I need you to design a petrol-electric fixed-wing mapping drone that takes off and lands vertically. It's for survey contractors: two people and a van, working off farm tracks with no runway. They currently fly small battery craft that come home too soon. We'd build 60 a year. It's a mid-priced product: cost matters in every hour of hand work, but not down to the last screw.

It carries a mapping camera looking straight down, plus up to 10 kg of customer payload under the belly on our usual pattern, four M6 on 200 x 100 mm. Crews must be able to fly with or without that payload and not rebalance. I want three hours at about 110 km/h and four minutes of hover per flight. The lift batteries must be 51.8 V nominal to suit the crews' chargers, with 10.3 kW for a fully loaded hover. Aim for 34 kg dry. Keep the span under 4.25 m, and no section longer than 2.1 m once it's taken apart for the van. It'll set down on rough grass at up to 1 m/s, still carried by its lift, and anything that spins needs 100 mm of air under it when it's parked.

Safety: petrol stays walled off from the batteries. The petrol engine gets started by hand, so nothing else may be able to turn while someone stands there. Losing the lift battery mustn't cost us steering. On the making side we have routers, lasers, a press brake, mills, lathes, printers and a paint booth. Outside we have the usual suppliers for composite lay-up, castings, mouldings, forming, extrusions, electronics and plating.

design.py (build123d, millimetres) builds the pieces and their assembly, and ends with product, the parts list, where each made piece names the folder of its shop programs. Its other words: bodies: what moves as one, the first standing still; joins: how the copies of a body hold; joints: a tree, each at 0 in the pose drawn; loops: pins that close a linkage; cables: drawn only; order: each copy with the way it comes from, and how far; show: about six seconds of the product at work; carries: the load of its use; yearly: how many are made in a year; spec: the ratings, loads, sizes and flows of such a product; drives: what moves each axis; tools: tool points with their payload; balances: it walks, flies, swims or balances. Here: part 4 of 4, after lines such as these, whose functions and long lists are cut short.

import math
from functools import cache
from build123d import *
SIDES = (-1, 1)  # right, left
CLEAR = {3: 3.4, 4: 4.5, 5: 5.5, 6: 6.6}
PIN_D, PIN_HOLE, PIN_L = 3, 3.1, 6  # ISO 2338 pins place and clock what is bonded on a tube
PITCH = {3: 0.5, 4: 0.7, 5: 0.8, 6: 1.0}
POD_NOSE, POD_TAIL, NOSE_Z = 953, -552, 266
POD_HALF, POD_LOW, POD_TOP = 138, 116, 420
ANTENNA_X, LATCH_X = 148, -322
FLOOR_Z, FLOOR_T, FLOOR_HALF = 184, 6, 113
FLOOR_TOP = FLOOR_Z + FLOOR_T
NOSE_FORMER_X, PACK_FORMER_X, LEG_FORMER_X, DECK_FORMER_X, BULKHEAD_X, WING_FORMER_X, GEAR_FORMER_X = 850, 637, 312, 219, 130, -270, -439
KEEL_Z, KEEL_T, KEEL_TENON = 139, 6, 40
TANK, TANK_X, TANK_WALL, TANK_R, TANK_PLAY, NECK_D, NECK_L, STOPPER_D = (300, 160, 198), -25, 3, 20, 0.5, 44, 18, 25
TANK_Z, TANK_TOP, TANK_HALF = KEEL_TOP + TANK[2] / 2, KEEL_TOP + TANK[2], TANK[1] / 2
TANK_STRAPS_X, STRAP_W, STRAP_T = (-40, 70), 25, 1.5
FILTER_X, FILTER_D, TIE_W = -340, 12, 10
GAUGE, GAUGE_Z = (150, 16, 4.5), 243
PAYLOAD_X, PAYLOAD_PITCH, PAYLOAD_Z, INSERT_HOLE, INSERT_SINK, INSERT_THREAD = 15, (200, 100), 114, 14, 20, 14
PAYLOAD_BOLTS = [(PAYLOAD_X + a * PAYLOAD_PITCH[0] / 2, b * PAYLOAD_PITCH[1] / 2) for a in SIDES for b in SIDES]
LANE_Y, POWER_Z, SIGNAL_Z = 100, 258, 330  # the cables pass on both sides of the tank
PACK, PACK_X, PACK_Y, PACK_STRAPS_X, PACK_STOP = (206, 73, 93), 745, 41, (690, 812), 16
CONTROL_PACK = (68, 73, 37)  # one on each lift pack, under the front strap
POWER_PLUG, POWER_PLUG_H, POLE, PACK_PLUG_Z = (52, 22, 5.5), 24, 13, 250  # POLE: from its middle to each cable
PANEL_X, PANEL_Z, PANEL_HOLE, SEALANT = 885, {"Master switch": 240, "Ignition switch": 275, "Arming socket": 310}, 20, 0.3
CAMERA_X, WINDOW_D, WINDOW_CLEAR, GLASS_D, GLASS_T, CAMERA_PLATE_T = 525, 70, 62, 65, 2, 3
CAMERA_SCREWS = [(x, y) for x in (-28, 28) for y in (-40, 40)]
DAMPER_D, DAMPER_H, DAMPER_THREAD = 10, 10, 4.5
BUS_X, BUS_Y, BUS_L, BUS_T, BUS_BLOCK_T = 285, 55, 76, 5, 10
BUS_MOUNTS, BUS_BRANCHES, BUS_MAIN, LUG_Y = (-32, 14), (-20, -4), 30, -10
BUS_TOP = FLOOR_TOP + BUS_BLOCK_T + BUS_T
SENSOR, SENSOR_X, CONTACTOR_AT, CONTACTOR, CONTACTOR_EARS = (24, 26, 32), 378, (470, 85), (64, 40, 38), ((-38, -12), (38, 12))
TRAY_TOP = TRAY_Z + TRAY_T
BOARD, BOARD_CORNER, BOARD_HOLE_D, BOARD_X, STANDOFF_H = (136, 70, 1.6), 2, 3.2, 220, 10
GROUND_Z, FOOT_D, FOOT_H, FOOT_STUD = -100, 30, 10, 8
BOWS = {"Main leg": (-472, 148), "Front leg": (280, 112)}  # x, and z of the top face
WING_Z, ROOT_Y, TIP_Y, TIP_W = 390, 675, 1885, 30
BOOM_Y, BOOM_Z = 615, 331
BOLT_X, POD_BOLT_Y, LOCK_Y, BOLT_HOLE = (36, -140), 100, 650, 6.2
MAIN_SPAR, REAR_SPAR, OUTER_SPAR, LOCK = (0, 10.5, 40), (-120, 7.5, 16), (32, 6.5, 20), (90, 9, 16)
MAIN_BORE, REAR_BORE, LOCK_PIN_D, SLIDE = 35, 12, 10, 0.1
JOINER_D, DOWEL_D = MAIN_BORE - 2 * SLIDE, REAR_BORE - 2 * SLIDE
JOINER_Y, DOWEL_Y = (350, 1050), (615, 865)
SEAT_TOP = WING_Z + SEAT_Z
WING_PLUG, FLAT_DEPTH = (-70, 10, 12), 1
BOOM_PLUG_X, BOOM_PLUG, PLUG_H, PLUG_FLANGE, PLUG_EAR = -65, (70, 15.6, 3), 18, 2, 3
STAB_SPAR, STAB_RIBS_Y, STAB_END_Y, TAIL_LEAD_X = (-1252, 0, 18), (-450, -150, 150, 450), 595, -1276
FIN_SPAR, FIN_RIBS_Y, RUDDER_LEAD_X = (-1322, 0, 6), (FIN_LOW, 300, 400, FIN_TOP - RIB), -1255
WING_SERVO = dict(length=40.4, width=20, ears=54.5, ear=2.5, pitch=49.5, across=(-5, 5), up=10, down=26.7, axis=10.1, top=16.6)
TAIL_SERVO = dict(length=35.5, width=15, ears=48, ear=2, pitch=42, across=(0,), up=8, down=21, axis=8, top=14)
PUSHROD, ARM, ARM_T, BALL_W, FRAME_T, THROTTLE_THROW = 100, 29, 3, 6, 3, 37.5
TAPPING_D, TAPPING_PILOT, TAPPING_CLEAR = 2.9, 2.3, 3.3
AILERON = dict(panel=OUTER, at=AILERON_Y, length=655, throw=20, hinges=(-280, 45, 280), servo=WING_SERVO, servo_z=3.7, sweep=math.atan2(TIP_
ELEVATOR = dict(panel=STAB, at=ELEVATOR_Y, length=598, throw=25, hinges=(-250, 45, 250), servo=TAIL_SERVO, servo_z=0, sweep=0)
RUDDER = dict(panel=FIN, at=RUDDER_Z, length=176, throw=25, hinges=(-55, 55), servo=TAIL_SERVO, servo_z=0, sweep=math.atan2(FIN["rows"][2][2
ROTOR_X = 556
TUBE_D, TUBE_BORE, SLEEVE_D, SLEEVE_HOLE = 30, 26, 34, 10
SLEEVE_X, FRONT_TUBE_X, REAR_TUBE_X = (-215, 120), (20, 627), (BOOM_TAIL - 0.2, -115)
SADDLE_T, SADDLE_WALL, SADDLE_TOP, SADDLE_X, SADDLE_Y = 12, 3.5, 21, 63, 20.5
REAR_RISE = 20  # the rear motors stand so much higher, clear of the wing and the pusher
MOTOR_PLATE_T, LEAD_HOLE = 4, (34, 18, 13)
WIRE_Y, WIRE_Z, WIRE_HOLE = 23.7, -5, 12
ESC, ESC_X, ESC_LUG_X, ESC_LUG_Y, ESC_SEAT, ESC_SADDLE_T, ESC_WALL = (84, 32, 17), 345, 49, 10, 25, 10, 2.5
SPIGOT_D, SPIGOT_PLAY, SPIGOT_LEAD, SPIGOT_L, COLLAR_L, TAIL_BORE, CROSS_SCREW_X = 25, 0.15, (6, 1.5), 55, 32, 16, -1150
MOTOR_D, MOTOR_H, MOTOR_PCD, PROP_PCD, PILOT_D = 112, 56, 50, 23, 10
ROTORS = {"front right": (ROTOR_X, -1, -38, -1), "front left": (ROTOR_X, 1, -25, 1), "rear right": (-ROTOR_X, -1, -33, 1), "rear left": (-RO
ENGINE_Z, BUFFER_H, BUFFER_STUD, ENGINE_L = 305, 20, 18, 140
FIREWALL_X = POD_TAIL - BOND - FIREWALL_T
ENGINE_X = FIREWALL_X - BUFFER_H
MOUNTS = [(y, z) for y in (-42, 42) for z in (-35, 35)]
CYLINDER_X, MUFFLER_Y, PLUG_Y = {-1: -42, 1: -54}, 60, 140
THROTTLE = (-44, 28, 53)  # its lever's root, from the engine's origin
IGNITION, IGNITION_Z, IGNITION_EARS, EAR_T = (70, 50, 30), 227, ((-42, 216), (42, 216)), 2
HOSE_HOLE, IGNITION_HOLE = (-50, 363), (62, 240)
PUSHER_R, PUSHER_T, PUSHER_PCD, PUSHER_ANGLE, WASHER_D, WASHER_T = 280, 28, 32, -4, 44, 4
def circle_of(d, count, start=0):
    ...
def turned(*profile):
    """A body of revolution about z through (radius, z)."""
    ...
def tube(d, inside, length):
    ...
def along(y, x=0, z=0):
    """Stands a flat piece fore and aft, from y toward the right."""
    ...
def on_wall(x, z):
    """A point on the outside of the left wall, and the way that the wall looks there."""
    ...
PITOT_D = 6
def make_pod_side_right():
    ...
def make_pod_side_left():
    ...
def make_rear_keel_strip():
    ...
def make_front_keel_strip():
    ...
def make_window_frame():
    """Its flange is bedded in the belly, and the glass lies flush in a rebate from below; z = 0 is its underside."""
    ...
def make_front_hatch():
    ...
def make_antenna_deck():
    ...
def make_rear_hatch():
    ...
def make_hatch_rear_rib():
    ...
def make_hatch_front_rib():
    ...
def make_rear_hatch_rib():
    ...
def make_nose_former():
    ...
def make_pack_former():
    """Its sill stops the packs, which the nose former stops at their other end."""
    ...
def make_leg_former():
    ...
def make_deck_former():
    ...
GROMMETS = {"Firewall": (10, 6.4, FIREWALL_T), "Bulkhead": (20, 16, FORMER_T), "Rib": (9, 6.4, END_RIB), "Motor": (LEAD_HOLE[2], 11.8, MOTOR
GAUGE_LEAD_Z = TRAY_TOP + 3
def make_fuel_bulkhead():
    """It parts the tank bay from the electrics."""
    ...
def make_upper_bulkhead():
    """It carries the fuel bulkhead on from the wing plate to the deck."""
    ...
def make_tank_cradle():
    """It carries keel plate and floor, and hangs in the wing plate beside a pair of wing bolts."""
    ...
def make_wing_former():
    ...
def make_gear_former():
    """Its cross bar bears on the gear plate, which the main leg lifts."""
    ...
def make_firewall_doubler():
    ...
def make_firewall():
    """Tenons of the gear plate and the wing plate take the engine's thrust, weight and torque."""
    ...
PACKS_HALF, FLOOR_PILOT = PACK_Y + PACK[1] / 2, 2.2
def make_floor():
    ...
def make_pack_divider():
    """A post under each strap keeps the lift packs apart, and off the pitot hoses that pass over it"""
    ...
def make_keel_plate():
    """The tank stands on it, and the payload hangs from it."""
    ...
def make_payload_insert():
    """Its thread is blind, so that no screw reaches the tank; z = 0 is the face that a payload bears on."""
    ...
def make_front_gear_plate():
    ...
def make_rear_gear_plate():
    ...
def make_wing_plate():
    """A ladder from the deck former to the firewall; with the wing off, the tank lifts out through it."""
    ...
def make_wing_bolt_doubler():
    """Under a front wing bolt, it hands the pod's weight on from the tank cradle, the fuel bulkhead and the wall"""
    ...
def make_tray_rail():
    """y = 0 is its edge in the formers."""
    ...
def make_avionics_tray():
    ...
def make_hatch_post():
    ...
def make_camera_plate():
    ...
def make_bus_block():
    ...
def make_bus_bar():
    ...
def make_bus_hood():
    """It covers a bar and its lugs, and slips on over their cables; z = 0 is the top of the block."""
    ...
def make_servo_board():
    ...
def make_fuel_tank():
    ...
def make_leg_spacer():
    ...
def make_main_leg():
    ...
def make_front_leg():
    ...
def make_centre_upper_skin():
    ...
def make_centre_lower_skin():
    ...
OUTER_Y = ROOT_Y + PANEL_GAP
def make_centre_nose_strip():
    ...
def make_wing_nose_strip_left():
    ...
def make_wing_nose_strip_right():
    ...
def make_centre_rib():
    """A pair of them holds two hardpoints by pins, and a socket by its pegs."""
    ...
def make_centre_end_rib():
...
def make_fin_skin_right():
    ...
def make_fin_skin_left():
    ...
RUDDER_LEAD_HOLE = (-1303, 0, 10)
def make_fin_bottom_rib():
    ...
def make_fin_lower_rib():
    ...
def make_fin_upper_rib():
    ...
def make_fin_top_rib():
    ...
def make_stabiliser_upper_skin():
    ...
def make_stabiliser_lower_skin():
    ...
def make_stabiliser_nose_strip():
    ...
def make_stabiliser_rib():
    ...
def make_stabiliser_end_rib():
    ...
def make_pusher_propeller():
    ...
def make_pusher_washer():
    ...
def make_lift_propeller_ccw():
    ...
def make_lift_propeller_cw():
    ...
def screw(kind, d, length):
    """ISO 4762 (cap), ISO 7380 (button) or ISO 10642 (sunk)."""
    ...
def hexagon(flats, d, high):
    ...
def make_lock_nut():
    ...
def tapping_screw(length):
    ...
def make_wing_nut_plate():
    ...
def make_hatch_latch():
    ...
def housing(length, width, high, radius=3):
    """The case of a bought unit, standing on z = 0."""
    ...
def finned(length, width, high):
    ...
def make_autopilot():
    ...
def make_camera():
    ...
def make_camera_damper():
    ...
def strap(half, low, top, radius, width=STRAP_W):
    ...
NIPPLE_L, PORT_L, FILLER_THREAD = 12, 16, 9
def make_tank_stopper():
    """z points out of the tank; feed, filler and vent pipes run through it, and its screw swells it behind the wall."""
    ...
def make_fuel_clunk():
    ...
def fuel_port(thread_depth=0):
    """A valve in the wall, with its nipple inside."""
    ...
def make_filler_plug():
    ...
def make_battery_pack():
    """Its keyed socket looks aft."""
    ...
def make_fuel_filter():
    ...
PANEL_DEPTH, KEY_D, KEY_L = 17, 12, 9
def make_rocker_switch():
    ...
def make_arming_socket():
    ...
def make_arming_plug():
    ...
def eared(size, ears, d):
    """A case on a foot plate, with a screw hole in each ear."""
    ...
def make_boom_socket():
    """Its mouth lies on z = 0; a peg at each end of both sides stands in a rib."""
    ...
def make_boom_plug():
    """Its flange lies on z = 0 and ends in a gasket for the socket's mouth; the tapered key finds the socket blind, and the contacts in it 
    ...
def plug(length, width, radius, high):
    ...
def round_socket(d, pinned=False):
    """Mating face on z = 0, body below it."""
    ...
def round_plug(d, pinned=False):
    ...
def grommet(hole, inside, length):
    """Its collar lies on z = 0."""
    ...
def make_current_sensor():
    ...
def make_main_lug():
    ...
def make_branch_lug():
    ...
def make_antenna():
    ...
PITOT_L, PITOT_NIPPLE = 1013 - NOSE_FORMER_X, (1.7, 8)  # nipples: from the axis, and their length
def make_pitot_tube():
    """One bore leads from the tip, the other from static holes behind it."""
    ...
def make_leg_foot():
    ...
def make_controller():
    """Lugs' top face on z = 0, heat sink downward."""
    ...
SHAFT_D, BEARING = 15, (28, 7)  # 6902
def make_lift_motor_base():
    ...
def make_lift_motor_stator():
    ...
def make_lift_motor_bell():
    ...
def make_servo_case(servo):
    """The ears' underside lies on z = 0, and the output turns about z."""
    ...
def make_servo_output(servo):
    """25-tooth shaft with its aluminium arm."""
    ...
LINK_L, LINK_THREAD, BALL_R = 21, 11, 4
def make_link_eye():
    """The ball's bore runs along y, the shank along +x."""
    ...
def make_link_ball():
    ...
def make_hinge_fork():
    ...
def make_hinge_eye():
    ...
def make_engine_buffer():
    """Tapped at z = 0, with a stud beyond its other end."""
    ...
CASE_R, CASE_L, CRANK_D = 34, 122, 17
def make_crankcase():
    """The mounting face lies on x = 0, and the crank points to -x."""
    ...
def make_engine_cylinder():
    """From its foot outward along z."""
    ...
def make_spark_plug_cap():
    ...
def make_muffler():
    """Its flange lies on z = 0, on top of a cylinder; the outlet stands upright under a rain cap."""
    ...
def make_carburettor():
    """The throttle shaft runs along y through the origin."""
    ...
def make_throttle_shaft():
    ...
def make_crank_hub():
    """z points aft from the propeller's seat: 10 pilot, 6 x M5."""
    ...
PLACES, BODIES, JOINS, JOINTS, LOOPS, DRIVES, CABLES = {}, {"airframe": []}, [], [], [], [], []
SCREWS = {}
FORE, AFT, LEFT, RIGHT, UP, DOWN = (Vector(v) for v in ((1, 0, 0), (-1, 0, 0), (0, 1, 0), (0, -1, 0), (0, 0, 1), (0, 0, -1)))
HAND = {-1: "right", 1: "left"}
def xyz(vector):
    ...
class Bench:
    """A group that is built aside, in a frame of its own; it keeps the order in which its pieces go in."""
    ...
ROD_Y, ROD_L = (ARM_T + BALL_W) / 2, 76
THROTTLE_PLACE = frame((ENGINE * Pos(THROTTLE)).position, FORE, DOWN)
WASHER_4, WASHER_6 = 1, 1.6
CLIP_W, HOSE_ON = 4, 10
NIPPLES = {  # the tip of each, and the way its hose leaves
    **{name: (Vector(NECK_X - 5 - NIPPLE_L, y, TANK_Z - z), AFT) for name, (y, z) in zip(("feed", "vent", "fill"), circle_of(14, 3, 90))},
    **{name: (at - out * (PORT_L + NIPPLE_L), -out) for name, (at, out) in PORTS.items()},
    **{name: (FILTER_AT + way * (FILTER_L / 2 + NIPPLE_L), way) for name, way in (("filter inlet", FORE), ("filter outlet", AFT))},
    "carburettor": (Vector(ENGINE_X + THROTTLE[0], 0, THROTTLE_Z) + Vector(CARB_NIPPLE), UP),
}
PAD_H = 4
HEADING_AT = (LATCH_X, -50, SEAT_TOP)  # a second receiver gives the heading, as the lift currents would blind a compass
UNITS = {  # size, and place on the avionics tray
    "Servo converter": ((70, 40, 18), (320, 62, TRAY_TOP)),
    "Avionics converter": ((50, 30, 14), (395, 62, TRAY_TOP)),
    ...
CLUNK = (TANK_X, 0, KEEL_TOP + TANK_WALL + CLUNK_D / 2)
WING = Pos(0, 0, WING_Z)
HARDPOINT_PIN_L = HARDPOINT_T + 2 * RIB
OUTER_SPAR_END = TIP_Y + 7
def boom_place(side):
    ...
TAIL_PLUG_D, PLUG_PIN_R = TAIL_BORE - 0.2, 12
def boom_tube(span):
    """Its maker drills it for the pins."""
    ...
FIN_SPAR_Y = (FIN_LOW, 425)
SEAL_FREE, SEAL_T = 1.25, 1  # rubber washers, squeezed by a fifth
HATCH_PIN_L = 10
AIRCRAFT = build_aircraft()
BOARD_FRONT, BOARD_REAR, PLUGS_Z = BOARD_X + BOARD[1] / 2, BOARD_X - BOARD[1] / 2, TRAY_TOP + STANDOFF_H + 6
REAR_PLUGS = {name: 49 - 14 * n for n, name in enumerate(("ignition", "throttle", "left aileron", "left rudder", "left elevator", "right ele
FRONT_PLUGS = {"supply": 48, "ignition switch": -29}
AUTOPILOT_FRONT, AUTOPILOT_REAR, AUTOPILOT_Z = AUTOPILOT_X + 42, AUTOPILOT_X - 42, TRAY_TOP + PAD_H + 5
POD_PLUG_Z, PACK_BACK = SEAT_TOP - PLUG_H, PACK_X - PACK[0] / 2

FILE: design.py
def wire_power(craft):
    packs, z, lug_x, lug_top = PACK_BACK - POWER_PLUG_H, BUS_TOP + 6, BUS_X + BUS_MAIN + 31, BUS_TOP + 20
    (x, y), half, plus, minus = CONTACTOR_AT, CONTACTOR[0] / 2, PACK_PLUG_Z + POLE, PACK_PLUG_Z - POLE
    craft.lead(11, "black", (packs, PACK_Y, minus), (packs - 40, PACK_Y, minus), (packs - 40, -PACK_Y, plus), (packs, -PACK_Y, plus))
    craft.lead(11, "red", (packs, PACK_Y, plus), (packs - 18, PACK_Y, plus), (x + half + 23, y, z), (x + half, y, z))
    craft.lead(11, "red", (x - half, y, z), (x - half - 13, y, z), (lug_x + 14, BUS_Y, z), (lug_x, BUS_Y, z))
    craft.lead(11, "black", (packs, -PACK_Y, minus), (packs - 18, -PACK_Y, minus), (CAMERA_X + 35, -72, z), (450, -72, z), (410, -BUS_Y, z), (lug_x, -BUS_Y, z))
    craft.lead(2.5, "red", (x - half, y - 14, z), (x - half - 14, y - 14, z), (SENSOR_X, 0, z), (SENSOR_X, SENSOR[1] / 2 - BUS_Y, z))
    for pole, colour, riser in ((1, "red", -76), (-1, "black", -90)):
        for s, branch in zip((pole, -pole), BUS_BRANCHES):
            x, y, z = BUS_X + branch, pole * BUS_Y + LUG_Y, POWER_Z + pole * 3.9
            craft.lead(7.5, colour, (x, y, lug_top), (x, y, z), (170, s * LANE_Y, z), (riser, s * LANE_Y, z), (riser, s * POD_BOLT_Y, POD_PLUG_Z))
    back, top = PACK_STRAPS_X[1] - CONTROL_PACK[0] / 2, TRAY_TOP + UNITS["Servo converter"][0][2]
    for s in SIDES:
        y, over = 66 + 5 * s, 350
        craft.lead(4, "red", (back, s * PACK_Y, 310), (715, s * PACK_Y, 310), (625, s * PACK_Y, over), (440, y, over), (345, y, over), (345, y, top))
        craft.lead(3, "red", (back, s * 55, 298), (625, s * 55, 298), (585, s * 55, 322), (450, y, 322), (438, y, 311), (420, y, 311))
    craft.lead(6, "red", (285, FRONT_PLUGS["supply"], PLUGS_Z - 1), (BOARD_FRONT, FRONT_PLUGS["supply"], PLUGS_Z - 1))
    craft.lead(3, "black", (376, 47, AUTOPILOT_Z), (376, 24, AUTOPILOT_Z))


def wire_panel(craft):
    """From the nose, between the packs: to the converters, the board and the contactor."""
    y, (x, contactor_y) = FRONT_PLUGS["ignition switch"], CONTACTOR_AT
    ends = (
        [(450, 0, 330), (410, 52, 334), (410, 52, TRAY_TOP + UNITS["Avionics converter"][0][2])],
        [(450, 0, 334), (410, y, 334), (290, y, 334), (272, y, PLUGS_Z), (BOARD_FRONT - 2, y, PLUGS_Z)],
        [(x + 15, 0, 338), (x + 15, contactor_y + 5, 338), (x + 15, contactor_y + 5, FLOOR_TOP + CONTACTOR[2])],
    )
    for z, end in zip(PANEL_Z.values(), ends):
        at, out = on_wall(PANEL_X, z)
        craft.lead(2.5, "red", at - out * (PANEL_DEPTH - SEALANT), at - out * (PANEL_DEPTH + 14), (NOSE_FORMER_X + 17, 0, end[0][2]), *end)
    craft.lead(2.5, "red", (370, 56, AUTOPILOT_Z), (355, 56, AUTOPILOT_Z))


def wire_avionics(craft):
    front, rear, z = AUTOPILOT_FRONT, AUTOPILOT_REAR, AUTOPILOT_Z
    craft.lead(4, "grey", (rear, 6, z + 5), (280, 6, z + 5), (262, 6, 344), (BOARD_X + 14, 6, 344), (BOARD_X + 14, 6, PLUGS_Z + 3))
    craft.lead(3, "black", (330, -37, z), (330, -24, z))
    craft.lead(3, "black", (375, -34, z), (375, -24, z))
    craft.lead(3, "black", (399, 0, z), (front, 0, z))
    craft.lead(3, "black", (295, -62, 320), (295, -62, 344), (ANTENNA_X, 0, 344), (ANTENNA_X, 0, POD_TOP - 9))
    craft.lead(4, "black", (front, -14, z), (442, -14, z), (442, -14, 230), (CAMERA_X - 37, -14, 230))
    craft.lead(2.5, "grey", (front, -21, z), (442, -21, z), (442, -21, 270), (SENSOR_X, -BUS_Y, 270), (SENSOR_X, -BUS_Y, FLOOR_TOP + SENSOR[2]))
    craft.lead(2.5, "grey", (BULKHEAD_X, 0, GAUGE_LEAD_Z), (265, 0, GAUGE_LEAD_Z), (280, 0, z), (rear, 0, z))
    for s in SIDES:
        craft.lead(2.5, "grey", (PACK_BACK, s * 17, 277), (610, s * 17, 277), (490, 17 + 3 * s, z), (front, 17 + 3 * s, z))
        off = s * PITOT_NIPPLE[0]
        craft.lead(3, "white", (NOSE_FORMER_X - 4, 0, NOSE_Z + off), (630 + off, 0, NOSE_Z + off), (610 + off, 0, 310 + off), (425, 0, 310 + off))


def wire_past_tank(craft):
    """Through the bulkhead's upper grommets: to the wing's plugs, the engine and the heading receiver."""
    def lane(s, n):
        return s * (LANE_Y + 3.4 * (n % 3 - 1)), SIGNAL_Z + 1.7 - 3.4 * (n // 3)

    def from_board(name):
        return [(BOARD_REAR + 2, REAR_PLUGS[name], PLUGS_Z), (BOARD_REAR - 12, REAR_PLUGS[name], PLUGS_Z)]

    def from_autopilot(y, x, side):
        return [(AUTOPILOT_REAR, y, AUTOPILOT_Z - 3), (x, y, AUTOPILOT_Z - 3), (x, side, AUTOPILOT_Z - 3), (180, side, AUTOPILOT_Z - 3)]

    def lay(colour, start, s, n, *end):
        y, z = lane(s, n)
        riser = BOOM_PLUG_X + 28 - 4 * n
        craft.lead(3, colour, *start, (BULKHEAD_X + 17, y, z), *([(110, y, z), *end] if end else [(riser, y, z), (riser, y, POD_PLUG_Z)]))

    for s, names in ((1, ("left rudder", "left aileron")), (-1, ("left elevator", "right elevator", "right rudder", "right aileron"))):
        for n, name in enumerate(names):
            lay("orange", from_board(name), s, n)
        lay("white", from_autopilot(s * 12, 270, s * 76), s, len(names))
    wide, (gps_x, gps_y, _), gps_z = LANE_Y + 9, HEADING_AT, SEAT_TOP + 8
    lay("black", from_autopilot(-18, 276, -82), -1, 5, (80, -wide, 328), (-190, -wide, 328), (-250, gps_y, gps_z), (gps_x + 28, gps_y, gps_z))
    servo = (THROTTLE_PLACE * Pos(PUSHROD - TAIL_SERVO["axis"] + TAIL_SERVO["length"], -26)).position
    lay("orange", from_board("throttle"), 1, 4, (80, wide, 324), (-200, wide, 324), (-400, servo.Y, 324), servo + FORE * 30, servo)
    (y, z), box = IGNITION_HOLE, FIREWALL_X - IGNITION[2] / 2
    lay("red", from_board("ignition"), 1, 5, (80, wide, 328), (-240, wide, 328), (-500, y, z), (box, y, z), (box, IGNITION[0] / 2, z))


def wire_engine(craft):
    box, z, sensor = FIREWALL_X - IGNITION[2], IGNITION_HOLE[1], ENGINE_X - CASE_L + 8
    for s, x in CYLINDER_X.items():
        craft.lead(6, "grey", (box, s * 16, z), (ENGINE_X + x, s * 16, z), (ENGINE_X + x, s * PLUG_Y, z), (ENGINE_X + x, s * PLUG_Y, ENGINE_Z - 28))
    craft.lead(3, "black", (box, 0, z), (-660, 0, z), (sensor, 0, 260), (sensor, 0, ENGINE_Z - 27))


def lay_hoses(craft):
    """Clunk, filter and pump of the carburettor, with a loop that lets the engine shake; filler; a vent that draws from the top of the tank."""
    tip = {name: at for name, (at, _) in NIPPLES.items()}
    end = {name: at - way * HOSE_ON for name, (at, way) in NIPPLES.items()}
    feed, vent, carb, inside = tip["feed"], tip["vent"], tip["carburettor"], FORE * (25 + NIPPLE_L)
    craft.lead(6, "yellow", feed + inside, feed + inside + FORE * 25, Vector(CLUNK) + AFT * 40, Vector(CLUNK) + AFT * 6)
    craft.lead(6, "yellow", end["feed"], (-275, 0, feed.Z), tip["filter inlet"] + FORE * 15, end["filter inlet"])
    bend, loop = FIREWALL_X - 23, carb.Z + 26
    craft.lead(6, "yellow", end["filter outlet"], tip["filter outlet"] + AFT * 15, (-500, *HOSE_HOLE), (bend, *HOSE_HOLE), (bend, HOSE_HOLE[0], loop), (carb.X, carb.Y, loop), end["carburettor"])
    for pipe, valve in (("fill", "Filler valve"), ("vent", "Vent valve")):
        at, way = NIPPLES[valve]
        over = at + way * ((tip[pipe].Y - at.Y) / way.Y)
        craft.lead(6, "yellow", end[pipe], (over.X, over.Y, tip[pipe].Z), over, end[valve])
    craft.lead(4, "", vent + inside, vent + inside + FORE * 20, (vent.X + 95, vent.Y, TANK_TOP - TANK_WALL - 3), finish="brass")


def wire_side(s):
    """The aileron's cores loop through the boom's socket."""
    wing, (plug_x, plug_z, _), half = Bench("", WING), WING_PLUG, BOOM_PLUG[1] / 2
    for d, colour, x in ((7.5, "red", -12), (6, "grey", 0), (7.5, "black", 12)):
        wing.lead(d, colour, (BOOM_PLUG_X + x, s * (POD_BOLT_Y + half), plug_z), (BOOM_PLUG_X + x, s * (BOOM_Y - half), plug_z))
    wing.lead(3, "orange", (plug_x, s * (BOOM_Y + half), plug_z), (plug_x, s * (ROOT_Y - ROUND_L), plug_z))

    boom = Bench("", boom_place(s))
    for e, block in zip((1, -1), BOLT_X):
        start, (hole_x, hole_y, _) = BOOM_PLUG_X + e * BOOM_PLUG[0] / 2, LEAD_HOLE
        for d, colour, hand, y, z, through in ((5.5, "red", 1, 3.5, 28, WIRE_Z), (5.5, "black", -1, 3.5, 28, WIRE_Z + 2), (2, "white", -1, 3.5, 34, WIRE_Z - 3.2)):
            corners = [(start, y, z), (start + e * 10, y, z), (block - e * 13, 18 + 4 * (d < 3), z), (block + e * 20, 18 + 4 * (d < 3), z), (e * 220, WIRE_Y, through), (e * 308, WIRE_Y, through), (e * (335 + 5 * (d < 3)), ESC[1] / 2 + d / 4, -19)]
            boom.lead(d, colour, *[(x, hand * y, z) for x, y, z in corners])
        for hand, apart in ((1, -2.9), (1, 2.9), (-1, 0)):
            x, z = ROTOR_X + hole_x + apart, WIRE_Z - apart
            corners = [(358 + 2 * apart, 17.5, -19), (384 + apart, WIRE_Y, z), (460, WIRE_Y, z), (480, 26, z), (520, 26, z), (x, 22.5, z), (x, hole_y - 1, SADDLE_TOP + MOTOR_PLATE_T + 12)]
            corners += [(x, hole_y, SADDLE_TOP + REAR_RISE + MOTOR_PLATE_T + 12)] * (e < 0)
            boom.lead(5.5, "black", *[(e * x, hand * y, z) for x, y, z in corners])
    boom.lead(5.5, "grey", (BOOM_PLUG_X, 0, PYLON_TOP - PLUG_H), (BOOM_PLUG_X, 0, -6), (-150, 0, -6), (-280, 0, 0), (COUPLING_X + COUPLING_SEAT, 0, 0))

    plug_end, rudder = COUPLING_X + SPIGOT_L - ROUND_L, along(0, 0, -BOOM_Z) * hinge_place(RUDDER)
    servo = [(rudder * Pos(PUSHROD + TAIL_SERVO["axis"] + x, -26)).position for x in (28, 0)]
    boom.lead(3, "orange", (plug_end, 0, 2), (RUDDER_LEAD_X, 0, 2), (RUDDER_LEAD_X, 0, 18), (RUDDER_LEAD_HOLE[0], 0, 58), (RUDDER_LEAD_HOLE[0], 0, 100), *servo)
    stab = Bench("", Pos(0, 0, BOOM_Z))
    for z, detour in ((-1.55, []), (1.55, [(TAIL_LEAD_X, -430, 1.55), (-1266.5, -380, 0), (-1266.5, -220, 0), (TAIL_LEAD_X, -170, 0), (TAIL_LEAD_X, 165, 0)])) if s < 0 else ():
        x, y, _ = hinge_place(ELEVATOR, 1 if detour else -1).position + Vector(servo_opening(ELEVATOR)[0], frame_y(TAIL_SERVO) - TAIL_SERVO["down"])
        stab.lead(3, "orange", (plug_end, -BOOM_Y, z), (TAIL_LEAD_X, -BOOM_Y, z), (TAIL_LEAD_X, -560, z), *detour, (x, y - 50, 0), (x, y, 0))

    aileron, (x, z, _) = hinge_place(AILERON, s), WING_PLUG
    case = PUSHROD + WING_SERVO["axis"] - WING_SERVO["length"]
    servo = [(aileron * Pos(p)).position for p in ((LEAD_WAY_X, -s * 90, 2), (LEAD_WAY_X, -s * 33, 2), (case, -s * 33, 2))]
    wing.lead(3, "orange", (x, s * (OUTER_Y + ROUND_L), z), (x, s * 800, z), (x, s * 1250, 5), *servo)


for wire in (wire_power, wire_panel, wire_avionics, wire_past_tank, wire_engine, lay_hoses):
    wire(AIRCRAFT)
for side in SIDES:
    wire_side(side)


# ---------------------------------------------------------------- parts list

WHITE, BLACK, PLYWOOD = "#e2e2e4 paint", "#1c1c1e paint", "plywood"
ALUMINIUM, SPRING_ALLOY = "aluminium 6061-T6", "aluminium 7075-T6"
HANDED = [f"{name} {hand}" for name in ("Pod side", "Wing upper skin", "Wing lower skin", "Boom shell", "Fin skin") for hand in HAND.values()]
SERVO_STATIONS = (("Aileron", " left"), ("Aileron", " right"), ("Elevator", ""), ("Rudder", ""))
MADE = [  # material, finish, pieces
    ("ABS", WHITE, [*HANDED, "Front hatch", "Antenna deck", "Rear hatch", "Centre upper skin", "Centre lower skin", "Stabiliser upper skin", "Stabiliser lower skin"]),
    ("ABS", WHITE, ["Rear keel strip", "Front keel strip"]),
    ("ABS", "white plastic", ["Centre nose strip", "Wing nose strip left", "Wing nose strip right", "Stabiliser nose strip"]),
    ("PA12", WHITE, ["Wing tip left", "Wing tip right", *(f"{name} servo hatch{hand}" for name, hand in SERVO_STATIONS)]),
    ("PA12", "white plastic", ["Bus hood", "Plug holder", *(f"{name} servo bay{hand}" for name, hand in SERVO_STATIONS)]),
    ("spruce", WHITE, list(STRIPS)),
    (PLYWOOD, PLYWOOD, ["Floor", "Nose former", "Pack former", "Leg former", "Deck former", "Wing former", "Gear former", "Firewall doubler", "Wing plate", "Avionics tray"]),
    (PLYWOOD, PLYWOOD, ["Fuel bulkhead", "Upper bulkhead", "Tank cradle", "Keel plate", "Front gear plate", "Rear gear plate", "Tray rail", "Wing bolt doubler", "Pack divider"]),
    (PLYWOOD, PLYWOOD, ["Hatch front rib", "Hatch rear rib", "Rear hatch rib", "Centre rib", "Centre end rib", "Root rib", *(f"Wing rib {letter}" for letter in "ABCD")]),
    (PLYWOOD, PLYWOOD, ["Boom former", "Boom tail former", "Stabiliser rib", "Fin lower rib", "Fin upper rib"]),
    (PLYWOOD, WHITE, ["Fin bottom rib", "Fin top rib"]),
    (PLYWOOD, "walnut", ["Firewall"]),
    ("beech", "beech", ["Pusher propeller"]),
    ("HDPE", "white plastic", ["Fuel tank"]),
    ("acetal (POM)", "black plastic", ["Bus block"]),
    ("copper", "tin", ["Bus bar"]),
    ("FR4", "green plastic", ["Servo board"]),
    (ALUMINIUM, "anodised aluminium", ["Front hardpoint", "Rear hardpoint", "Pylon block", "Controller saddle", "Boom sleeve", "Tail tube", "Stabiliser end rib", "Payload insert"]),
    (ALUMINIUM, "aluminium", ["Lock socket", "Lock pin", "Tail spigot", "Tail bush", "Hatch post", "Camera plate", "Pusher washer", "Aileron horn", "Tail horn", "Throttle servo frame", "Leg spacer"]),
    (ALUMINIUM, "black anodised aluminium", ["Motor saddle", "Rear motor saddle", "Motor plate", "Propeller clamp", "Window frame"]),
    (SPRING_ALLOY, "black anodised aluminium", list(BOWS)),
    (ALUMINIUM, "#55565e anodised aluminium", ["Tail coupling"]),
]
CARBON_TUBES = {  # outside, inside, length
    "Main spar": (MAIN_SPAR[2], MAIN_BORE, 2 * ROOT_Y),
    "Rear spar": (REAR_SPAR[2], REAR_BORE, 2 * ROOT_Y),
    "Wing joiner": (JOINER_D, 31, JOINER_Y[1] - JOINER_Y[0]),
    "Wing dowel": (DOWEL_D, 8, DOWEL_Y[1] - DOWEL_Y[0]),
    "Outer spar": (OUTER_SPAR[2], 16, OUTER_SPAR_END - OUTER_Y),
    "Front boom tube": (TUBE_D, TUBE_BORE, FRONT_TUBE_X[1] - FRONT_TUBE_X[0]),
    "Rear boom tube": (TUBE_D, TUBE_BORE, REAR_TUBE_X[1] - REAR_TUBE_X[0]),
    "Stabiliser spar": (STAB_SPAR[2], 15, 2 * STAB_END_Y),
    "Fin spar": (FIN_SPAR[2], 4, FIN_SPAR_Y[1] - FIN_SPAR_Y[0]),
}
TUBE_WORK = {"Wing joiner": ", ground to h9 and chamfered", "Wing dowel": ", ground to h9 and chamfered", "Front boom tube": ", cross-drilled", "Rear boom tube": ", cross-drilled"}
CARBON_G_MM3 = 0.00155


def sliding_tube(d, inside, length):
    with BuildPart() as body:
        add(tube(d, inside, length))
        chamfer(body.edges().filter_by(GeomType.CIRCLE).group_by(SortBy.RADIUS)[-1], 1)
    return body.part


def thread(d, start, end, male=False, pitch=None):
    return {"male": male, "d": d, "pitch": pitch or PITCH[d], "from": xyz(start), "to": xyz(end)}


def bought(name, finish, grams, material=None, threads=(), **more):
    return {"bought": name, "finish": finish, "grams": grams, **({"material": material} if material else {}), **({"threads": list(threads)} if threads else {}), **more}


def arm_thread(z):
    return [thread(3, (0, ARM, z), (0, ARM, z - ARM_T))]


MOTOR = "brushless outrunner motor 112 x 56, 130 rpm/V, 14 cells, 5.5 kW"
TWIN = "petrol motor 120 cc, 8 kW, two-stroke opposed twin with carburettor and mufflers"
SERVOS = {"Wing": ("digital servo 40 x 20, 7.4 V, 3.2 N m, with arm and plug", WING_SERVO, 72), "Tail": ("digital servo 36 x 15, 7.4 V, 2.4 N m, with arm and plug", TAIL_SERVO, 42)}
DARK = "black plastic"
TAPPING = {"Short": 9.5, "Medium": 13, "Long": 16}
BOUGHT = {
    "Lift motor base": bought(MOTOR, BLACK, 150, "aluminium", [thread(4, (x, y, 0), (x, y, 8)) for x, y in MOTOR_SCREWS]),
    "Lift motor stator": bought(MOTOR, "#3a2a22 paint", 500, "steel"),
    "Lift motor bearing": bought(MOTOR, "steel", 17, "steel"),
    "Lift motor bell": bought(MOTOR, BLACK, 350, "aluminium", [thread(4, (x, y, MOTOR_H), (x, y, MOTOR_H - 9.5)) for x, y in circle_of(PROP_PCD, 4)]),
    "Lift propeller CCW": bought("carbon propeller 30 x 10 inch, counter-clockwise", "#4a403c plastic", 105, "carbon fibre"),
    "Lift propeller CW": bought("carbon propeller 30 x 10 inch, clockwise", "#4a403c plastic", 105, "carbon fibre"),
    "Lift controller": bought("brushless speed controller 70 V, 120 A, with heat sink", "#55565e paint", 160, "aluminium"),
    "Crankcase": bought(TWIN, "#34353a paint", 1130, "aluminium", [thread(6, (0, y, z), (-BUFFER_STUD - 2, y, z)) for y, z in MOUNTS]),
    "Crank hub": bought(TWIN, "#34353a paint", 320, "steel", [thread(5, (x, y, 0), (x, y, -11)) for x, y in circle_of(PUSHER_PCD, 6)]),
    "Cylinder": bought(TWIN, "#26272b paint", 520, "aluminium"),
    "Spark plug cap": bought(TWIN, BLACK, 45, "steel"),
    "Muffler": bought(TWIN, "aluminium", 210, "aluminium"),
    "Carburettor": bought(TWIN, "#77787c paint", 170, "aluminium"),
    "Throttle shaft": bought(TWIN, "steel", 10, "steel", [thread(3, (0, THROTTLE[1] - ARM_T / 2, ARM), (0, THROTTLE[1] + ARM_T / 2, ARM))]),
    "Engine buffer": bought("rubber buffer mount 25 x 20 M6, stud 18 mm and tapped hole, 70 Shore A", "black rubber", 29, "rubber CR", [thread(6, (0, 0, 0), (0, 0, 6)), thread(6, (0, 0, BUFFER_H), (0, 0, BUFFER_H + BUFFER_STUD), True)]),
    "Ignition box": bought("capacitor-discharge ignition for two cylinders, 7.4 V, 1 A, with tachometer output", "aluminium", 170, "aluminium"),
    **{f"{name} switch": bought("sealed round rocker switch 20, 6 A", DARK, 6) for name in ("Ignition", "Master")},
    "Tank stopper": bought("expanding fuel tank stopper 25 with three brass pipes", "black rubber", 25, "rubber FKM"),
    "Fuel clunk": bought("felt fuel pick-up with weight", "brass", 14, "brass"),
    "Fuel filter": bought("in-line fuel filter 12", "aluminium", 8, "aluminium"),
    "Filler valve": bought("self-closing fuel filling valve 12", "aluminium", 7, "aluminium", [thread(6, (0, 0, 2), (0, 0, 2 - FILLER_THREAD))]),
    "Vent valve": bought("roll-over fuel vent valve 12", "aluminium", 7, "aluminium"),
    "Filler plug": bought("tethered screw plug M6 with sealing ring", "red anodised aluminium", 2.5, "aluminium", [thread(6, (0, 0, 0), (0, 0, -7), True)]),
    "Fuel gauge": bought("capacitive level sensor 150 for plastic tanks, 5 V", DARK, 14),
    "Hose clip": bought("spring hose clip 6", "steel", 0.4, "spring steel"),
    "Pack plug": bought("keyed plug, two poles, 500 A peak", DARK, 50),
    "Battery pack": bought("lithium polymer pack 7S 25.9 V 22 Ah, 550 A, with balance lead and thermistor", "#2a3f78 plastic", 3030),
    "Control battery": bought("lithium-ion pack 4S 14.4 V 7 Ah, with 20 A fuse and keyed plug", "#2a3f78 plastic", 400),
    "Contactor": bought("solid-state contactor 80 V, 250 A, 600 A peak, with pre-charge and 400 A fuse", "#55565e paint", 190, "aluminium"),
    "Arming socket": bought("panel socket 20 for a screw-locked key, two poles, 2 A", DARK, 8, threads=[thread(KEY_D, (0, 0, 2), (0, 0, -KEY_L), pitch=1)]),
    "Arming plug": bought("screw-locked arming key M12 x 1", "red plastic", 6, threads=[thread(KEY_D, (0, 0, 0), (0, 0, -KEY_L), True, 1)]),
    "Current sensor": bought("Hall current sensor 600 A, with voltage divider 60 V to 3.3 V and fused sense lead", DARK, 35),
    "Main lug": bought("cable lug 35 mm2, M5", "tin", 12, "copper"),
    "Branch lug": bought("angled cable lug 16 mm2, M5", "tin", 7, "copper"),
    "Servo converter": bought("step-down converter to 7.4 V, 30 A, with two diode-isolated inputs and a fail-on switch input", "#55565e paint", 75, "aluminium"),
    "Avionics converter": bought("step-down converter to 5 V, 6 A, with two diode-isolated inputs and a fail-on switch input", "#55565e paint", 35, "aluminium"),
    "Autopilot": bought("autopilot with inertial unit and barometer, 5 V, 3 W", "#d8641e plastic", 75),
    "Autopilot pad": bought("self-adhesive damping pad 76 x 42 x 4", "grey foam", 3, "foam"),
    "Telemetry radio": bought("telemetry and command radio 900 MHz, 5 V, 4 W", "#55565e paint", 55, "aluminium"),
    "Antenna": bought("flexible rod antenna 900 MHz with M6 stud", DARK, 18, threads=[thread(6, (0, 0, 0), (0, 0, -12), True)]),
    "Satellite receiver": bought("RTK satellite receiver with antenna, 5 V, 1 W", DARK, 60),
    "Airspeed sensor": bought("differential airspeed sensor with barometer, 5 V", DARK, 10),
    "Pitot tube": bought(f"pitot-static tube {PITOT_D} x {PITOT_L + 2}", "aluminium", 14, "aluminium"),
    "Camera": bought("mapping camera 61 MP with 35 mm lens, 5 V, 6 W", DARK, 650, threads=[thread(3, (x, y, 0), (x, y, 7)) for x, y in CAMERA_SCREWS]),
    "Camera damper": bought("rubber buffer 10 x 10, M3 tapped at both ends, 40 Shore A", "#3a78c8 rubber", 2, "silicone", [thread(3, (0, 0, z), (0, 0, z + way * DAMPER_THREAD)) for z, way in ((0, 1), (DAMPER_H, -1))]),
    "Window glass": bought(f"coated glass disc {GLASS_D} x {GLASS_T}", "clear", 17, "glass"),
    "Boom socket": bought("blind-mate socket with potted back, four 150 A and sixteen 7 A poles", DARK, 40),
    "Boom plug": bought("blind-mate plug with potted back and FKM gasket on its flange, four 150 A and sixteen 7 A poles", DARK, 35),
    "Wing socket": bought("keyed round socket 12, three poles, 7 A", DARK, 4),
    "Wing plug": bought("keyed round plug 12, three poles, 7 A", DARK, 4),
    "Tail socket": bought("keyed round socket 16, nine poles, 7 A", DARK, 7),
    "Tail plug": bought("keyed round plug 16, nine poles, 7 A", DARK, 7),
    "Link eye": bought("ball link M3", DARK, 1, "PA6", [thread(3, (LINK_L, 0, 0), (LINK_L - LINK_THREAD, 0, 0))]),
    "Link ball": bought("ball link M3", "brass", 1, "brass"),
    "Hinge fork": bought("pinned hinge point 4.5", "white plastic", 0.4, "PA6"),
    "Hinge eye": bought("pinned hinge point 4.5", "white plastic", 0.4, "PA6"),
    **{f"{name} nut plate": bought("flanged bonding nut M6", "zinc steel", 4, "steel", [thread(6, (0, 0, -1.3), (0, 0, 7.7))]) for name in ("Wing", "Gear")},
    "Hatch latch": bought("wing screw M4 x 10", DARK, 6, threads=[thread(4, (0, 0, 0), (0, 0, -10), True)]),
    "Standoff": bought("hexagon standoff M3 x 10", "brass", 1.5, "brass", [thread(3, (0, 0, 0), (0, 0, STANDOFF_H))]),
    "Large washer M4": bought("large washer ISO7093 M4, 12 x 1", "zinc steel", 0.8, "steel"),
    "Large washer M6": bought("large washer ISO7093 M6, 18 x 1.6", "zinc steel", 2.8, "steel"),
    "Main foot": bought("rubber foot 30 x 10 with M6 stud", "black rubber", 13, "rubber", [thread(6, (0, 0, 0), (0, 0, FOOT_STUD), True)]),
    "Hole plug": bought("flush hole plug 8", "#e2e2e4 plastic", 0.1, "PA6"),
    "Antenna seal": bought(f"rubber washer 11 x 6.2 x {SEAL_FREE}", "black rubber", 0.1, "rubber EPDM"),
    "Latch seal": bought(f"rubber washer 11 x 4.2 x {SEAL_FREE}", "black rubber", 0.1, "rubber EPDM"),

    **{f"{name} grommet": bought(f"rubber cable bush {hole} x {inside} x {length}", "black rubber", 0.5, "rubber NBR") for name, (hole, inside, length) in GROMMETS.items()},
    **{f"{name} strap": bought(f"hook-and-loop strap {width} x {length}", "black fabric", width * length / 1250, "fabric", flexible=True) for name, width, length in (("Pack", STRAP_W, 600), ("Control", STRAP_W, 700), ("Tank", STRAP_W, 800), ("Filter", TIE_W, 100))},
    **{f"{size} servo case": bought(name, DARK, grams) for size, (name, _, grams) in SERVOS.items()},
    **{f"{size} servo output": bought(name, "aluminium", 6, "aluminium", arm_thread(servo["top"])) for size, (name, servo, _) in SERVOS.items()},
    **{name: bought(f"carbon tube {d:g} x {inside:g} x {length:.0f}" + TUBE_WORK.get(name, ""), "#202022 plastic", round(math.pi / 4 * (d * d - inside * inside) * length * CARBON_G_MM3), "carbon fibre") for name, (d, inside, length) in CARBON_TUBES.items()},
    **{name: {"bought": f"{dict(cap='ISO4762', button='ISO7380', sunk='ISO10642')[kind]} M{d}x{length}"} for name, (kind, d, length) in SCREWS.items()},
    **{name: {"bought": size} for name, size in (("Washer M6", "ISO7089 M6"), ("Lock nut M4", "ISO10511 M4"), ("Thin nut M6", "ISO4035 M6"), ("Nut M3", "ISO4032 M3"))},
    **{f"{name} tapping screw": {"bought": f"TAPPING {TAPPING_D}x{length}"} for name, length in TAPPING.items()},
    **{name: {"bought": size} for name, size in (("Magnet", "MAGNET 10x3"), ("Hatch pin", f"ISO2338 4x{HATCH_PIN_L}"), ("Pushrod", f"ROD M3x{ROD_L}"))},
    **{f"{name} pin": {"bought": f"ISO2338 {PIN_D}x{length}", "material": "stainless steel A2"} for name, length in (("Locating", PIN_L), ("Hardpoint", HARDPOINT_PIN_L))},
}


def folder(name):
    return name.lower().replace(" ", "_")


def copies(name, piece):
    return [place * piece for place in PLACES[name]]


if __name__ == "__main__":
    assembly = Compound(children=[
        *copies("Floor", make_floor()),  # Floor
        *copies("Rear gear plate", make_rear_gear_plate()),  # Rear gear plate
        *copies("Gear nut plate", make_wing_nut_plate()),  # Gear nut plate
        *copies("Wing former", make_wing_former()),  # Wing former
        *copies("Tank cradle", make_tank_cradle()),  # Tank cradle
        *copies("Keel plate", make_keel_plate()),  # Keel plate
        *copies("Fuel bulkhead", make_fuel_bulkhead()),  # Fuel bulkhead
        *copies("Upper bulkhead", make_upper_bulkhead()),  # Upper bulkhead
        *copies("Fuel gauge", housing(*GAUGE, 2)),  # Fuel gauge
        *copies("Bulkhead grommet", grommet(*GROMMETS["Bulkhead"])),  # Bulkhead grommet
        *copies("Deck former", make_deck_former()),  # Deck former
        *copies("Front gear plate", make_front_gear_plate()),  # Front gear plate
        *copies("Leg former", make_leg_former()),  # Leg former
        *copies("Pack former", make_pack_former()),  # Pack former
        *copies("Nose former", make_nose_former()),  # Nose former
        *copies("Pack divider", make_pack_divider()),  # Pack divider
        *copies("Gear former", make_gear_former()),  # Gear former
        *copies("Tray rail", make_tray_rail()),  # Tray rail
        *copies("Motor saddle", make_motor_saddle()),  # Motor saddle
        *copies("Rear motor saddle", make_rear_motor_saddle()),  # Rear motor saddle
        *copies("Large washer M4", tube(12, 4.3, WASHER_4)),  # Large washer M4
        *copies("Cap screw M4x20", screw("cap", 4, 20)),  # Cap screw M4x20
        *copies("Lock nut M4", make_lock_nut()),  # Lock nut M4
        *copies("Fuel tank", make_fuel_tank()),  # Fuel tank
        *copies("Fuel clunk", make_fuel_clunk()),  # Fuel clunk
        *copies("Tank stopper", make_tank_stopper()),  # Tank stopper
        *copies("Hose clip", tube(7.2, 4, CLIP_W)),  # Hose clip
        *copies("Ignition box", eared(IGNITION, [(y, IGNITION_Z - z) for y, z in IGNITION_EARS], CLEAR[4])),  # Ignition box
        *copies("Tank strap", strap(TANK_HALF, KEEL_Z, TANK_TOP, TANK_R)),  # Tank strap
        *copies("Filter strap", strap(FILTER_D / 2, FLOOR_Z, FLOOR_TOP + FILTER_D, FILTER_D / 2 - 0.1, TIE_W)),  # Filter strap
        *copies("Bus block", make_bus_block()),  # Bus block
        *copies("Long tapping screw", tapping_screw(TAPPING["Long"])),  # Long tapping screw
        *copies("Bus bar", make_bus_bar()),  # Bus bar
        *copies("Medium tapping screw", tapping_screw(TAPPING["Medium"])),  # Medium tapping screw
        *copies("Branch lug", make_branch_lug()),  # Branch lug
        *copies("Main lug", make_main_lug()),  # Main lug
        *copies("Cap screw M5x8", screw("cap", 5, 8)),  # Cap screw M5x8
        *copies("Bus hood", make_bus_hood()),  # Bus hood
        *copies("Contactor", eared(CONTACTOR, CONTACTOR_EARS, CLEAR[3])),  # Contactor
        *copies("Current sensor", make_current_sensor()),  # Current sensor
        *copies("Camera plate", make_camera_plate()),  # Camera plate
        *copies("Camera", make_camera()),  # Camera
        *copies("Button screw M3x8", screw("button", 3, 8)),  # Button screw M3x8
        *copies("Camera damper", make_camera_damper()),  # Camera damper
        *copies("Window frame", make_window_frame()),  # Window frame
        *copies("Window glass", tube(GLASS_D, 0, GLASS_T)),  # Window glass
        *copies("Satellite receiver", housing(*UNITS["Satellite receiver"][0])),  # Satellite receiver
        *copies("Airspeed sensor", housing(*UNITS["Airspeed sensor"][0])),  # Airspeed sensor
        *copies("Avionics tray", make_avionics_tray()),  # Avionics tray
        *copies("Standoff", hexagon(5.5, 3, STANDOFF_H)),  # Standoff
        *copies("Servo board", make_servo_board()),  # Servo board
        *copies("Button screw M3x6", screw("button", 3, 6)),  # Button screw M3x6
        *copies("Hatch post", make_hatch_post()),  # Hatch post
        *copies("Cap screw M4x12", screw("cap", 4, 12)),  # Cap screw M4x12
        *copies("Autopilot pad", housing(76, 42, PAD_H, 1)),  # Autopilot pad
        *copies("Autopilot", make_autopilot()),  # Autopilot
        *copies("Servo converter", finned(*UNITS["Servo converter"][0])),  # Servo converter
        *copies("Avionics converter", finned(*UNITS["Avionics converter"][0])),  # Avionics converter
        *copies("Telemetry radio", finned(*UNITS["Telemetry radio"][0])),  # Telemetry radio
        *copies("Wing plate", make_wing_plate()),  # Wing plate
        *copies("Wing bolt doubler", make_wing_bolt_doubler()),  # Wing bolt doubler
        *copies("Wing nut plate", make_wing_nut_plate()),  # Wing nut plate
        *copies("Magnet", tube(10, 0, 3)),  # Magnet
        *copies("Pod side right", make_pod_side_right()),  # Pod side right
        *copies("Pod side left", make_pod_side_left()),  # Pod side left
        *copies("Rear keel strip", make_rear_keel_strip()),  # Rear keel strip
        *copies("Front keel strip", make_front_keel_strip()),  # Front keel strip
        *copies("Payload insert", make_payload_insert()),  # Payload insert
        *copies("Firewall", make_firewall()),  # Firewall
        *copies("Firewall doubler", make_firewall_doubler()),  # Firewall doubler
        *copies("Fuel filter", make_fuel_filter()),  # Fuel filter
        *copies("Firewall grommet", grommet(*GROMMETS["Firewall"])),  # Firewall grommet
        *copies("Throttle servo frame", make_throttle_servo_frame()),  # Throttle servo frame
        *copies("Tail servo case", make_servo_case(TAIL_SERVO)),  # Tail servo case
        *copies("Tail servo output", make_servo_output(TAIL_SERVO)),  # Tail servo output
        *copies("Crankcase", make_crankcase()),  # Crankcase
        *copies("Crank hub", make_crank_hub()),  # Crank hub
        *copies("Carburettor", make_carburettor()),  # Carburettor
        *copies("Throttle shaft", make_throttle_shaft()),  # Throttle shaft
        *copies("Cylinder", make_engine_cylinder()),  # Cylinder
        *copies("Spark plug cap", make_spark_plug_cap()),  # Spark plug cap
        *copies("Muffler", make_muffler()),  # Muffler
        *copies("Engine buffer", make_engine_buffer()),  # Engine buffer
        *copies("Washer M6", tube(12, 6.4, WASHER_6)),  # Washer M6
        *copies("Cap screw M6x16", screw("cap", 6, 16)),  # Cap screw M6x16
        *copies("Pushrod", turned((0, 0), (1.5, 0), (1.5, -ROD_L), (0, -ROD_L))),  # Pushrod
        *copies("Nut M3", hexagon(5.5, 3, 2.4)),  # Nut M3
        *copies("Link eye", make_link_eye()),  # Link eye
        *copies("Link ball", make_link_ball()),  # Link ball
        *copies("Button screw M3x10", screw("button", 3, 10)),  # Button screw M3x10
        *copies("Pitot tube", make_pitot_tube()),  # Pitot tube
        *copies("Arming socket", make_arming_socket()),  # Arming socket
        *copies("Arming plug", make_arming_plug()),  # Arming plug
        *copies("Ignition switch", make_rocker_switch()),  # Ignition switch
        *copies("Master switch", make_rocker_switch()),  # Master switch
        *copies("Filler valve", fuel_port(FILLER_THREAD)),  # Filler valve
        *copies("Vent valve", fuel_port()),  # Vent valve
        *copies("Filler plug", make_filler_plug()),  # Filler plug
        *copies("Large washer M6", tube(18, 6.4, WASHER_6)),  # Large washer M6
        *copies("Cap screw M6x60", screw("cap", 6, 60)),  # Cap screw M6x60
        *copies("Leg spacer", make_leg_spacer()),  # Leg spacer
        *copies("Main leg", make_main_leg()),  # Main leg
        *copies("Front leg", make_front_leg()),  # Front leg
        *copies("Main foot", make_leg_foot()),  # Main foot
        *copies("Antenna deck", make_antenna_deck()),  # Antenna deck
        *copies("Antenna seal", tube(11, 6.2, SEAL_FREE)),  # Antenna seal
        *copies("Antenna", make_antenna()),  # Antenna
        *copies("Thin nut M6", hexagon(10, 6, 3)),  # Thin nut M6
        *copies("Battery pack", make_battery_pack()),  # Battery pack
        *copies("Pack strap", strap(PACKS_HALF, FLOOR_Z, FLOOR_TOP + PACK[2], 0)),  # Pack strap
        *copies("Control battery", housing(*CONTROL_PACK)),  # Control battery
        *copies("Control strap", strap(PACKS_HALF, FLOOR_Z, FLOOR_TOP + PACK[2] + CONTROL_PACK[2], 0)),  # Control strap
        *copies("Pack plug", plug(*POWER_PLUG, POWER_PLUG_H)),  # Pack plug
        *copies("Front hatch", make_front_hatch()),  # Front hatch
        *copies("Hatch front rib", make_hatch_front_rib()),  # Hatch front rib
        *copies("Hatch pin", tube(4, 0, HATCH_PIN_L)),  # Hatch pin
        *copies("Hatch rear rib", make_hatch_rear_rib()),  # Hatch rear rib
        *copies("Rear hatch", make_rear_hatch()),  # Rear hatch
        *copies("Rear hatch rib", make_rear_hatch_rib()),  # Rear hatch rib
        *copies("Latch seal", tube(11, 4.2, SEAL_FREE)),  # Latch seal
        *copies("Hatch latch", make_hatch_latch()),  # Hatch latch
        *copies("Main spar", tube(*CARBON_TUBES["Main spar"])),  # Main spar
        *copies("Centre end rib", make_centre_end_rib()),  # Centre end rib
        *copies("Rear spar", tube(*CARBON_TUBES["Rear spar"])),  # Rear spar
        *copies("Centre rib", make_centre_rib()),  # Centre rib
        *copies("Front hardpoint", make_front_hardpoint()),  # Front hardpoint
        *copies("Rear hardpoint", make_rear_hardpoint()),  # Rear hardpoint
        *copies("Hardpoint pin", tube(PIN_D, 0, HARDPOINT_PIN_L)),  # Hardpoint pin
        *copies("Lock socket", make_lock_socket()),  # Lock socket
        *copies("Wing socket", round_socket(WING_PLUG[2])),  # Wing socket
        *copies("Centre lower skin", make_centre_lower_skin()),  # Centre lower skin
        *copies("Centre nose strip", make_centre_nose_strip()),  # Centre nose strip
        *copies("Boom socket", make_boom_socket()),  # Boom socket
        *copies("Centre upper skin", make_centre_upper_skin()),  # Centre upper skin
        *copies("Button screw M6x60", screw("button", 6, 60)),  # Button screw M6x60
        *copies("Button screw M6x70", screw("button", 6, 70)),  # Button screw M6x70
        *copies("Button screw M6x50", screw("button", 6, 50)),  # Button screw M6x50
        *copies("Cap screw M6x50", screw("cap", 6, 50)),  # Cap screw M6x50
        *copies("Boom plug", make_boom_plug()),  # Boom plug
        *copies("Boom sleeve", make_boom_sleeve()),  # Boom sleeve
        *copies("Pylon block", make_pylon_block()),  # Pylon block
        *copies("Plug holder", make_plug_holder()),  # Plug holder
        *copies("Locating pin", tube(PIN_D, 0, PIN_L)),  # Locating pin
        *copies("Front boom tube", boom_tube(FRONT_TUBE_X)),  # Front boom tube
        *copies("Boom former", make_boom_former()),  # Boom former
        *copies("Controller saddle", make_controller_saddle()),  # Controller saddle
        *copies("Lift controller", make_controller()),  # Lift controller
        *copies("Rear boom tube", boom_tube(REAR_TUBE_X)),  # Rear boom tube
        *copies("Boom tail former", make_boom_tail_former()),  # Boom tail former
        *copies("Tail coupling", make_tail_coupling()),  # Tail coupling
        *copies("Tail socket", round_socket(TAIL_PLUG_D, pinned=True)),  # Tail socket
        *copies("Boom shell right", make_boom_shell_right()),  # Boom shell right
        *copies("Boom shell left", make_boom_shell_left()),  # Boom shell left
        *copies("Motor plate", make_motor_plate()),  # Motor plate
        *copies("Motor grommet", grommet(*GROMMETS["Motor"])),  # Motor grommet
        *copies("Lift motor stator", make_lift_motor_stator()),  # Lift motor stator
        *copies("Lift motor bell", make_lift_motor_bell()),  # Lift motor bell
        *copies("Lift motor base", make_lift_motor_base()),  # Lift motor base
        *copies("Lift motor bearing", tube(BEARING[0], SHAFT_D + 0.04, BEARING[1])),  # Lift motor bearing
        *copies("Sunk screw M4x10", screw("sunk", 4, 10)),  # Sunk screw M4x10
        *copies("Stabiliser spar", tube(*CARBON_TUBES["Stabiliser spar"])),  # Stabiliser spar
        *copies("Stabiliser rib", make_stabiliser_rib()),  # Stabiliser rib
        *copies("Elevator spar", make_elevator_spar()),  # Elevator spar
        *copies("Stabiliser end rib", make_stabiliser_end_rib()),  # Stabiliser end rib
        *copies("Rib grommet", grommet(*GROMMETS["Rib"])),  # Rib grommet
        *copies("Elevator servo bay", make_elevator_servo_bay()),  # Elevator servo bay
        *copies("Stabiliser lower skin", make_stabiliser_lower_skin()),  # Stabiliser lower skin
        *copies("Stabiliser nose strip", make_stabiliser_nose_strip()),  # Stabiliser nose strip
        *copies("Stabiliser upper skin", make_stabiliser_upper_skin()),  # Stabiliser upper skin
        *copies("Elevator servo hatch", make_elevator_servo_hatch()),  # Elevator servo hatch
        *copies("Short tapping screw", tapping_screw(TAPPING["Short"])),  # Short tapping screw
        *copies("Elevator", make_elevator()),  # Elevator
        *copies("Tail horn", make_tail_horn()),  # Tail horn
        *copies("Hinge fork", make_hinge_fork()),  # Hinge fork
        *copies("Hinge eye", make_hinge_eye()),  # Hinge eye
        *copies("Tail tube", make_tail_tube()),  # Tail tube
        *copies("Tail spigot", make_tail_spigot()),  # Tail spigot
        *copies("Tail plug", round_plug(TAIL_PLUG_D, pinned=True)),  # Tail plug
        *copies("Tail bush", make_tail_bush()),  # Tail bush
        *copies("Fin spar", tube(*CARBON_TUBES["Fin spar"])),  # Fin spar
        *copies("Fin lower rib", make_fin_lower_rib()),  # Fin lower rib
        *copies("Fin bottom rib", make_fin_bottom_rib()),  # Fin bottom rib
        *copies("Fin upper rib", make_fin_upper_rib()),  # Fin upper rib
        *copies("Rudder spar", make_rudder_spar()),  # Rudder spar
        *copies("Rudder servo bay", make_rudder_servo_bay()),  # Rudder servo bay
        *copies("Fin skin right", make_fin_skin_right()),  # Fin skin right
        *copies("Fin top rib", make_fin_top_rib()),  # Fin top rib
        *copies("Fin skin left", make_fin_skin_left()),  # Fin skin left
        *copies("Rudder servo hatch", make_rudder_servo_hatch()),  # Rudder servo hatch
        *copies("Rudder", make_rudder()),  # Rudder
        *copies("Button screw M4x35", screw("button", 4, 35)),  # Button screw M4x35
        *copies("Hole plug", tube(7.9, 0, 2)),  # Hole plug
        *copies("Button screw M4x8", screw("button", 4, 8)),  # Button screw M4x8
        *copies("Root rib", make_root_rib()),  # Root rib
        *copies("Lock pin", make_lock_pin()),  # Lock pin
        *copies("Wing plug", round_plug(WING_PLUG[2])),  # Wing plug
        *copies("Wing joiner", sliding_tube(*CARBON_TUBES["Wing joiner"])),  # Wing joiner
        *copies("Wing dowel", sliding_tube(*CARBON_TUBES["Wing dowel"])),  # Wing dowel
        *copies("Outer spar", tube(*CARBON_TUBES["Outer spar"])),  # Outer spar
        *copies("Wing rib A", make_wing_rib_a()),  # Wing rib A
        *copies("Wing rib B", make_wing_rib_b()),  # Wing rib B
        *copies("Wing rib C", make_wing_rib_c()),  # Wing rib C
        *copies("Wing rib D", make_wing_rib_d()),  # Wing rib D
        *copies("Aileron spar", make_aileron_spar()),  # Aileron spar
        *copies("Aileron servo bay right", make_aileron_servo_bay_right()),  # Aileron servo bay right
        *copies("Wing lower skin right", make_wing_lower_skin_right()),  # Wing lower skin right
        *copies("Wing nose strip right", make_wing_nose_strip_right()),  # Wing nose strip right
        *copies("Wing upper skin right", make_wing_upper_skin_right()),  # Wing upper skin right
        *copies("Wing tip right", make_wing_tip_right()),  # Wing tip right
        *copies("Aileron servo hatch right", make_aileron_servo_hatch_right()),  # Aileron servo hatch right
        *copies("Wing servo case", make_servo_case(WING_SERVO)),  # Wing servo case
        *copies("Wing servo output", make_servo_output(WING_SERVO)),  # Wing servo output
        *copies("Aileron", make_aileron()),  # Aileron
        *copies("Aileron horn", make_aileron_horn()),  # Aileron horn
        *copies("Aileron servo bay left", make_aileron_servo_bay_left()),  # Aileron servo bay left
        *copies("Wing lower skin left", make_wing_lower_skin_left()),  # Wing lower skin left
        *copies("Wing nose strip left", make_wing_nose_strip_left()),  # Wing nose strip left
        *copies("Wing upper skin left", make_wing_upper_skin_left()),  # Wing upper skin left
        *copies("Wing tip left", make_wing_tip_left()),  # Wing tip left
        *copies("Aileron servo hatch left", make_aileron_servo_hatch_left()),  # Aileron servo hatch left
        *copies("Lift propeller CW", make_lift_propeller_cw()),  # Lift propeller CW
        *copies("Propeller clamp", make_propeller_clamp()),  # Propeller clamp
        *copies("Cap screw M4x25", screw("cap", 4, 25)),  # Cap screw M4x25
        *copies("Lift propeller CCW", make_lift_propeller_ccw()),  # Lift propeller CCW
        *copies("Pusher propeller", make_pusher_propeller()),  # Pusher propeller
        *copies("Pusher washer", make_pusher_washer()),  # Pusher washer
        *copies("Cap screw M5x40", screw("cap", 5, 40)),  # Cap screw M5x40
    ])

SURFACES = {"aileron": AILERON["throw"], "elevator": ELEVATOR["throw"], "rudder": RUDDER["throw"]}


def rotors_at(turns):
    return {f"{name} rotor": 360 * turns * way for name, (*_, way) in ROTORS.items()}


def surfaces_at(share):
    return {f"{HAND[s]} {name} servo": share * throw * (s if name == "aileron" else 1) for name, throw in SURFACES.items() for s in SIDES}


product = {
    "name": "Hybrid VTOL fixed-wing mapping drone",
    "yearly": 60,
    "balances": True,  # it flies; at rest it stands on four feet
    "pieces": {**{name: {"folder": folder(name), "material": material, "finish": finish} for material, finish, names in MADE for name in names}, **BOUGHT},
    "bodies": BODIES,
    "joins": JOINS,
    "joints": JOINTS,
    "loops": LOOPS,
    "drives": DRIVES,
    "tools": [{"on": "Keel plate-1", "at": xyz(AIRCRAFT.point((PAYLOAD_X, 0, PAYLOAD_Z))), "payload_kg": 10}],
    # Lift, 51.8 V, 200 A in hover, 480 A at the controllers' limit: two packs in series, contactor with pre-charge and fuse, current
    #   sensor, bus bars; 16 mm2 pairs to the plugs under the wing and on to the booms; 8 mm2 pairs to four 120 A controllers;
    #   three 8 mm2 phase wires to each motor. The controllers brake the rotors and take their pulses by the white leads.
    # Control, 14.4 V: two fused batteries, either of which feeds both converters; the master switch in the nose holds these off.
    # 7.4 V, 30 A: servo converter to the servo board; a fuse and an orange lead (0.5 mm2 cores) to each of seven servos; ignition through
    #   the board's fuse, its cut-off and the hand switch in the nose; grey leads to the spark plugs, a black one from the crank's Hall sensor.
    # 5 V, 6 A: avionics converter to the autopilot, which feeds radio, two satellite receivers, airspeed sensor, current sensor, fuel gauge
    #   and camera, and reads the lift packs' thermistors (grey leads) and the ignition's tachometer (through the board).
    #   The lift volts reach it only through the current sensor's divider, which a fused red lead feeds from the contactor's output.
    "cables": CABLES,
    "order": AIRCRAFT.steps,
    "show": [
        {"move": rotors_at(3), "seconds": 1.5, "steady": True},
        {"move": {**rotors_at(6), "pusher": 1080, "throttle servo": THROTTLE_THROW}, "seconds": 1.5, "steady": True},
        {"move": {"pusher": 2160, **surfaces_at(1)}, "seconds": 1, "steady": True},
        {"move": {"pusher": 3600, **surfaces_at(-1)}, "seconds": 1.2, "steady": True},
        {"move": {"pusher": 4320, "throttle servo": 0, **surfaces_at(0)}, "seconds": 0.8, "steady": True},
    ],
    "carries": [{"on": [f"Payload insert-{n + 1}" for n in range(len(PAYLOAD_BOLTS))], "newtons": 100}, {"on": ["Fuel tank-1"], "newtons": 60}],
    "spec": {"grams": 34000, "volts": 51.8, "watts": 10300},
}
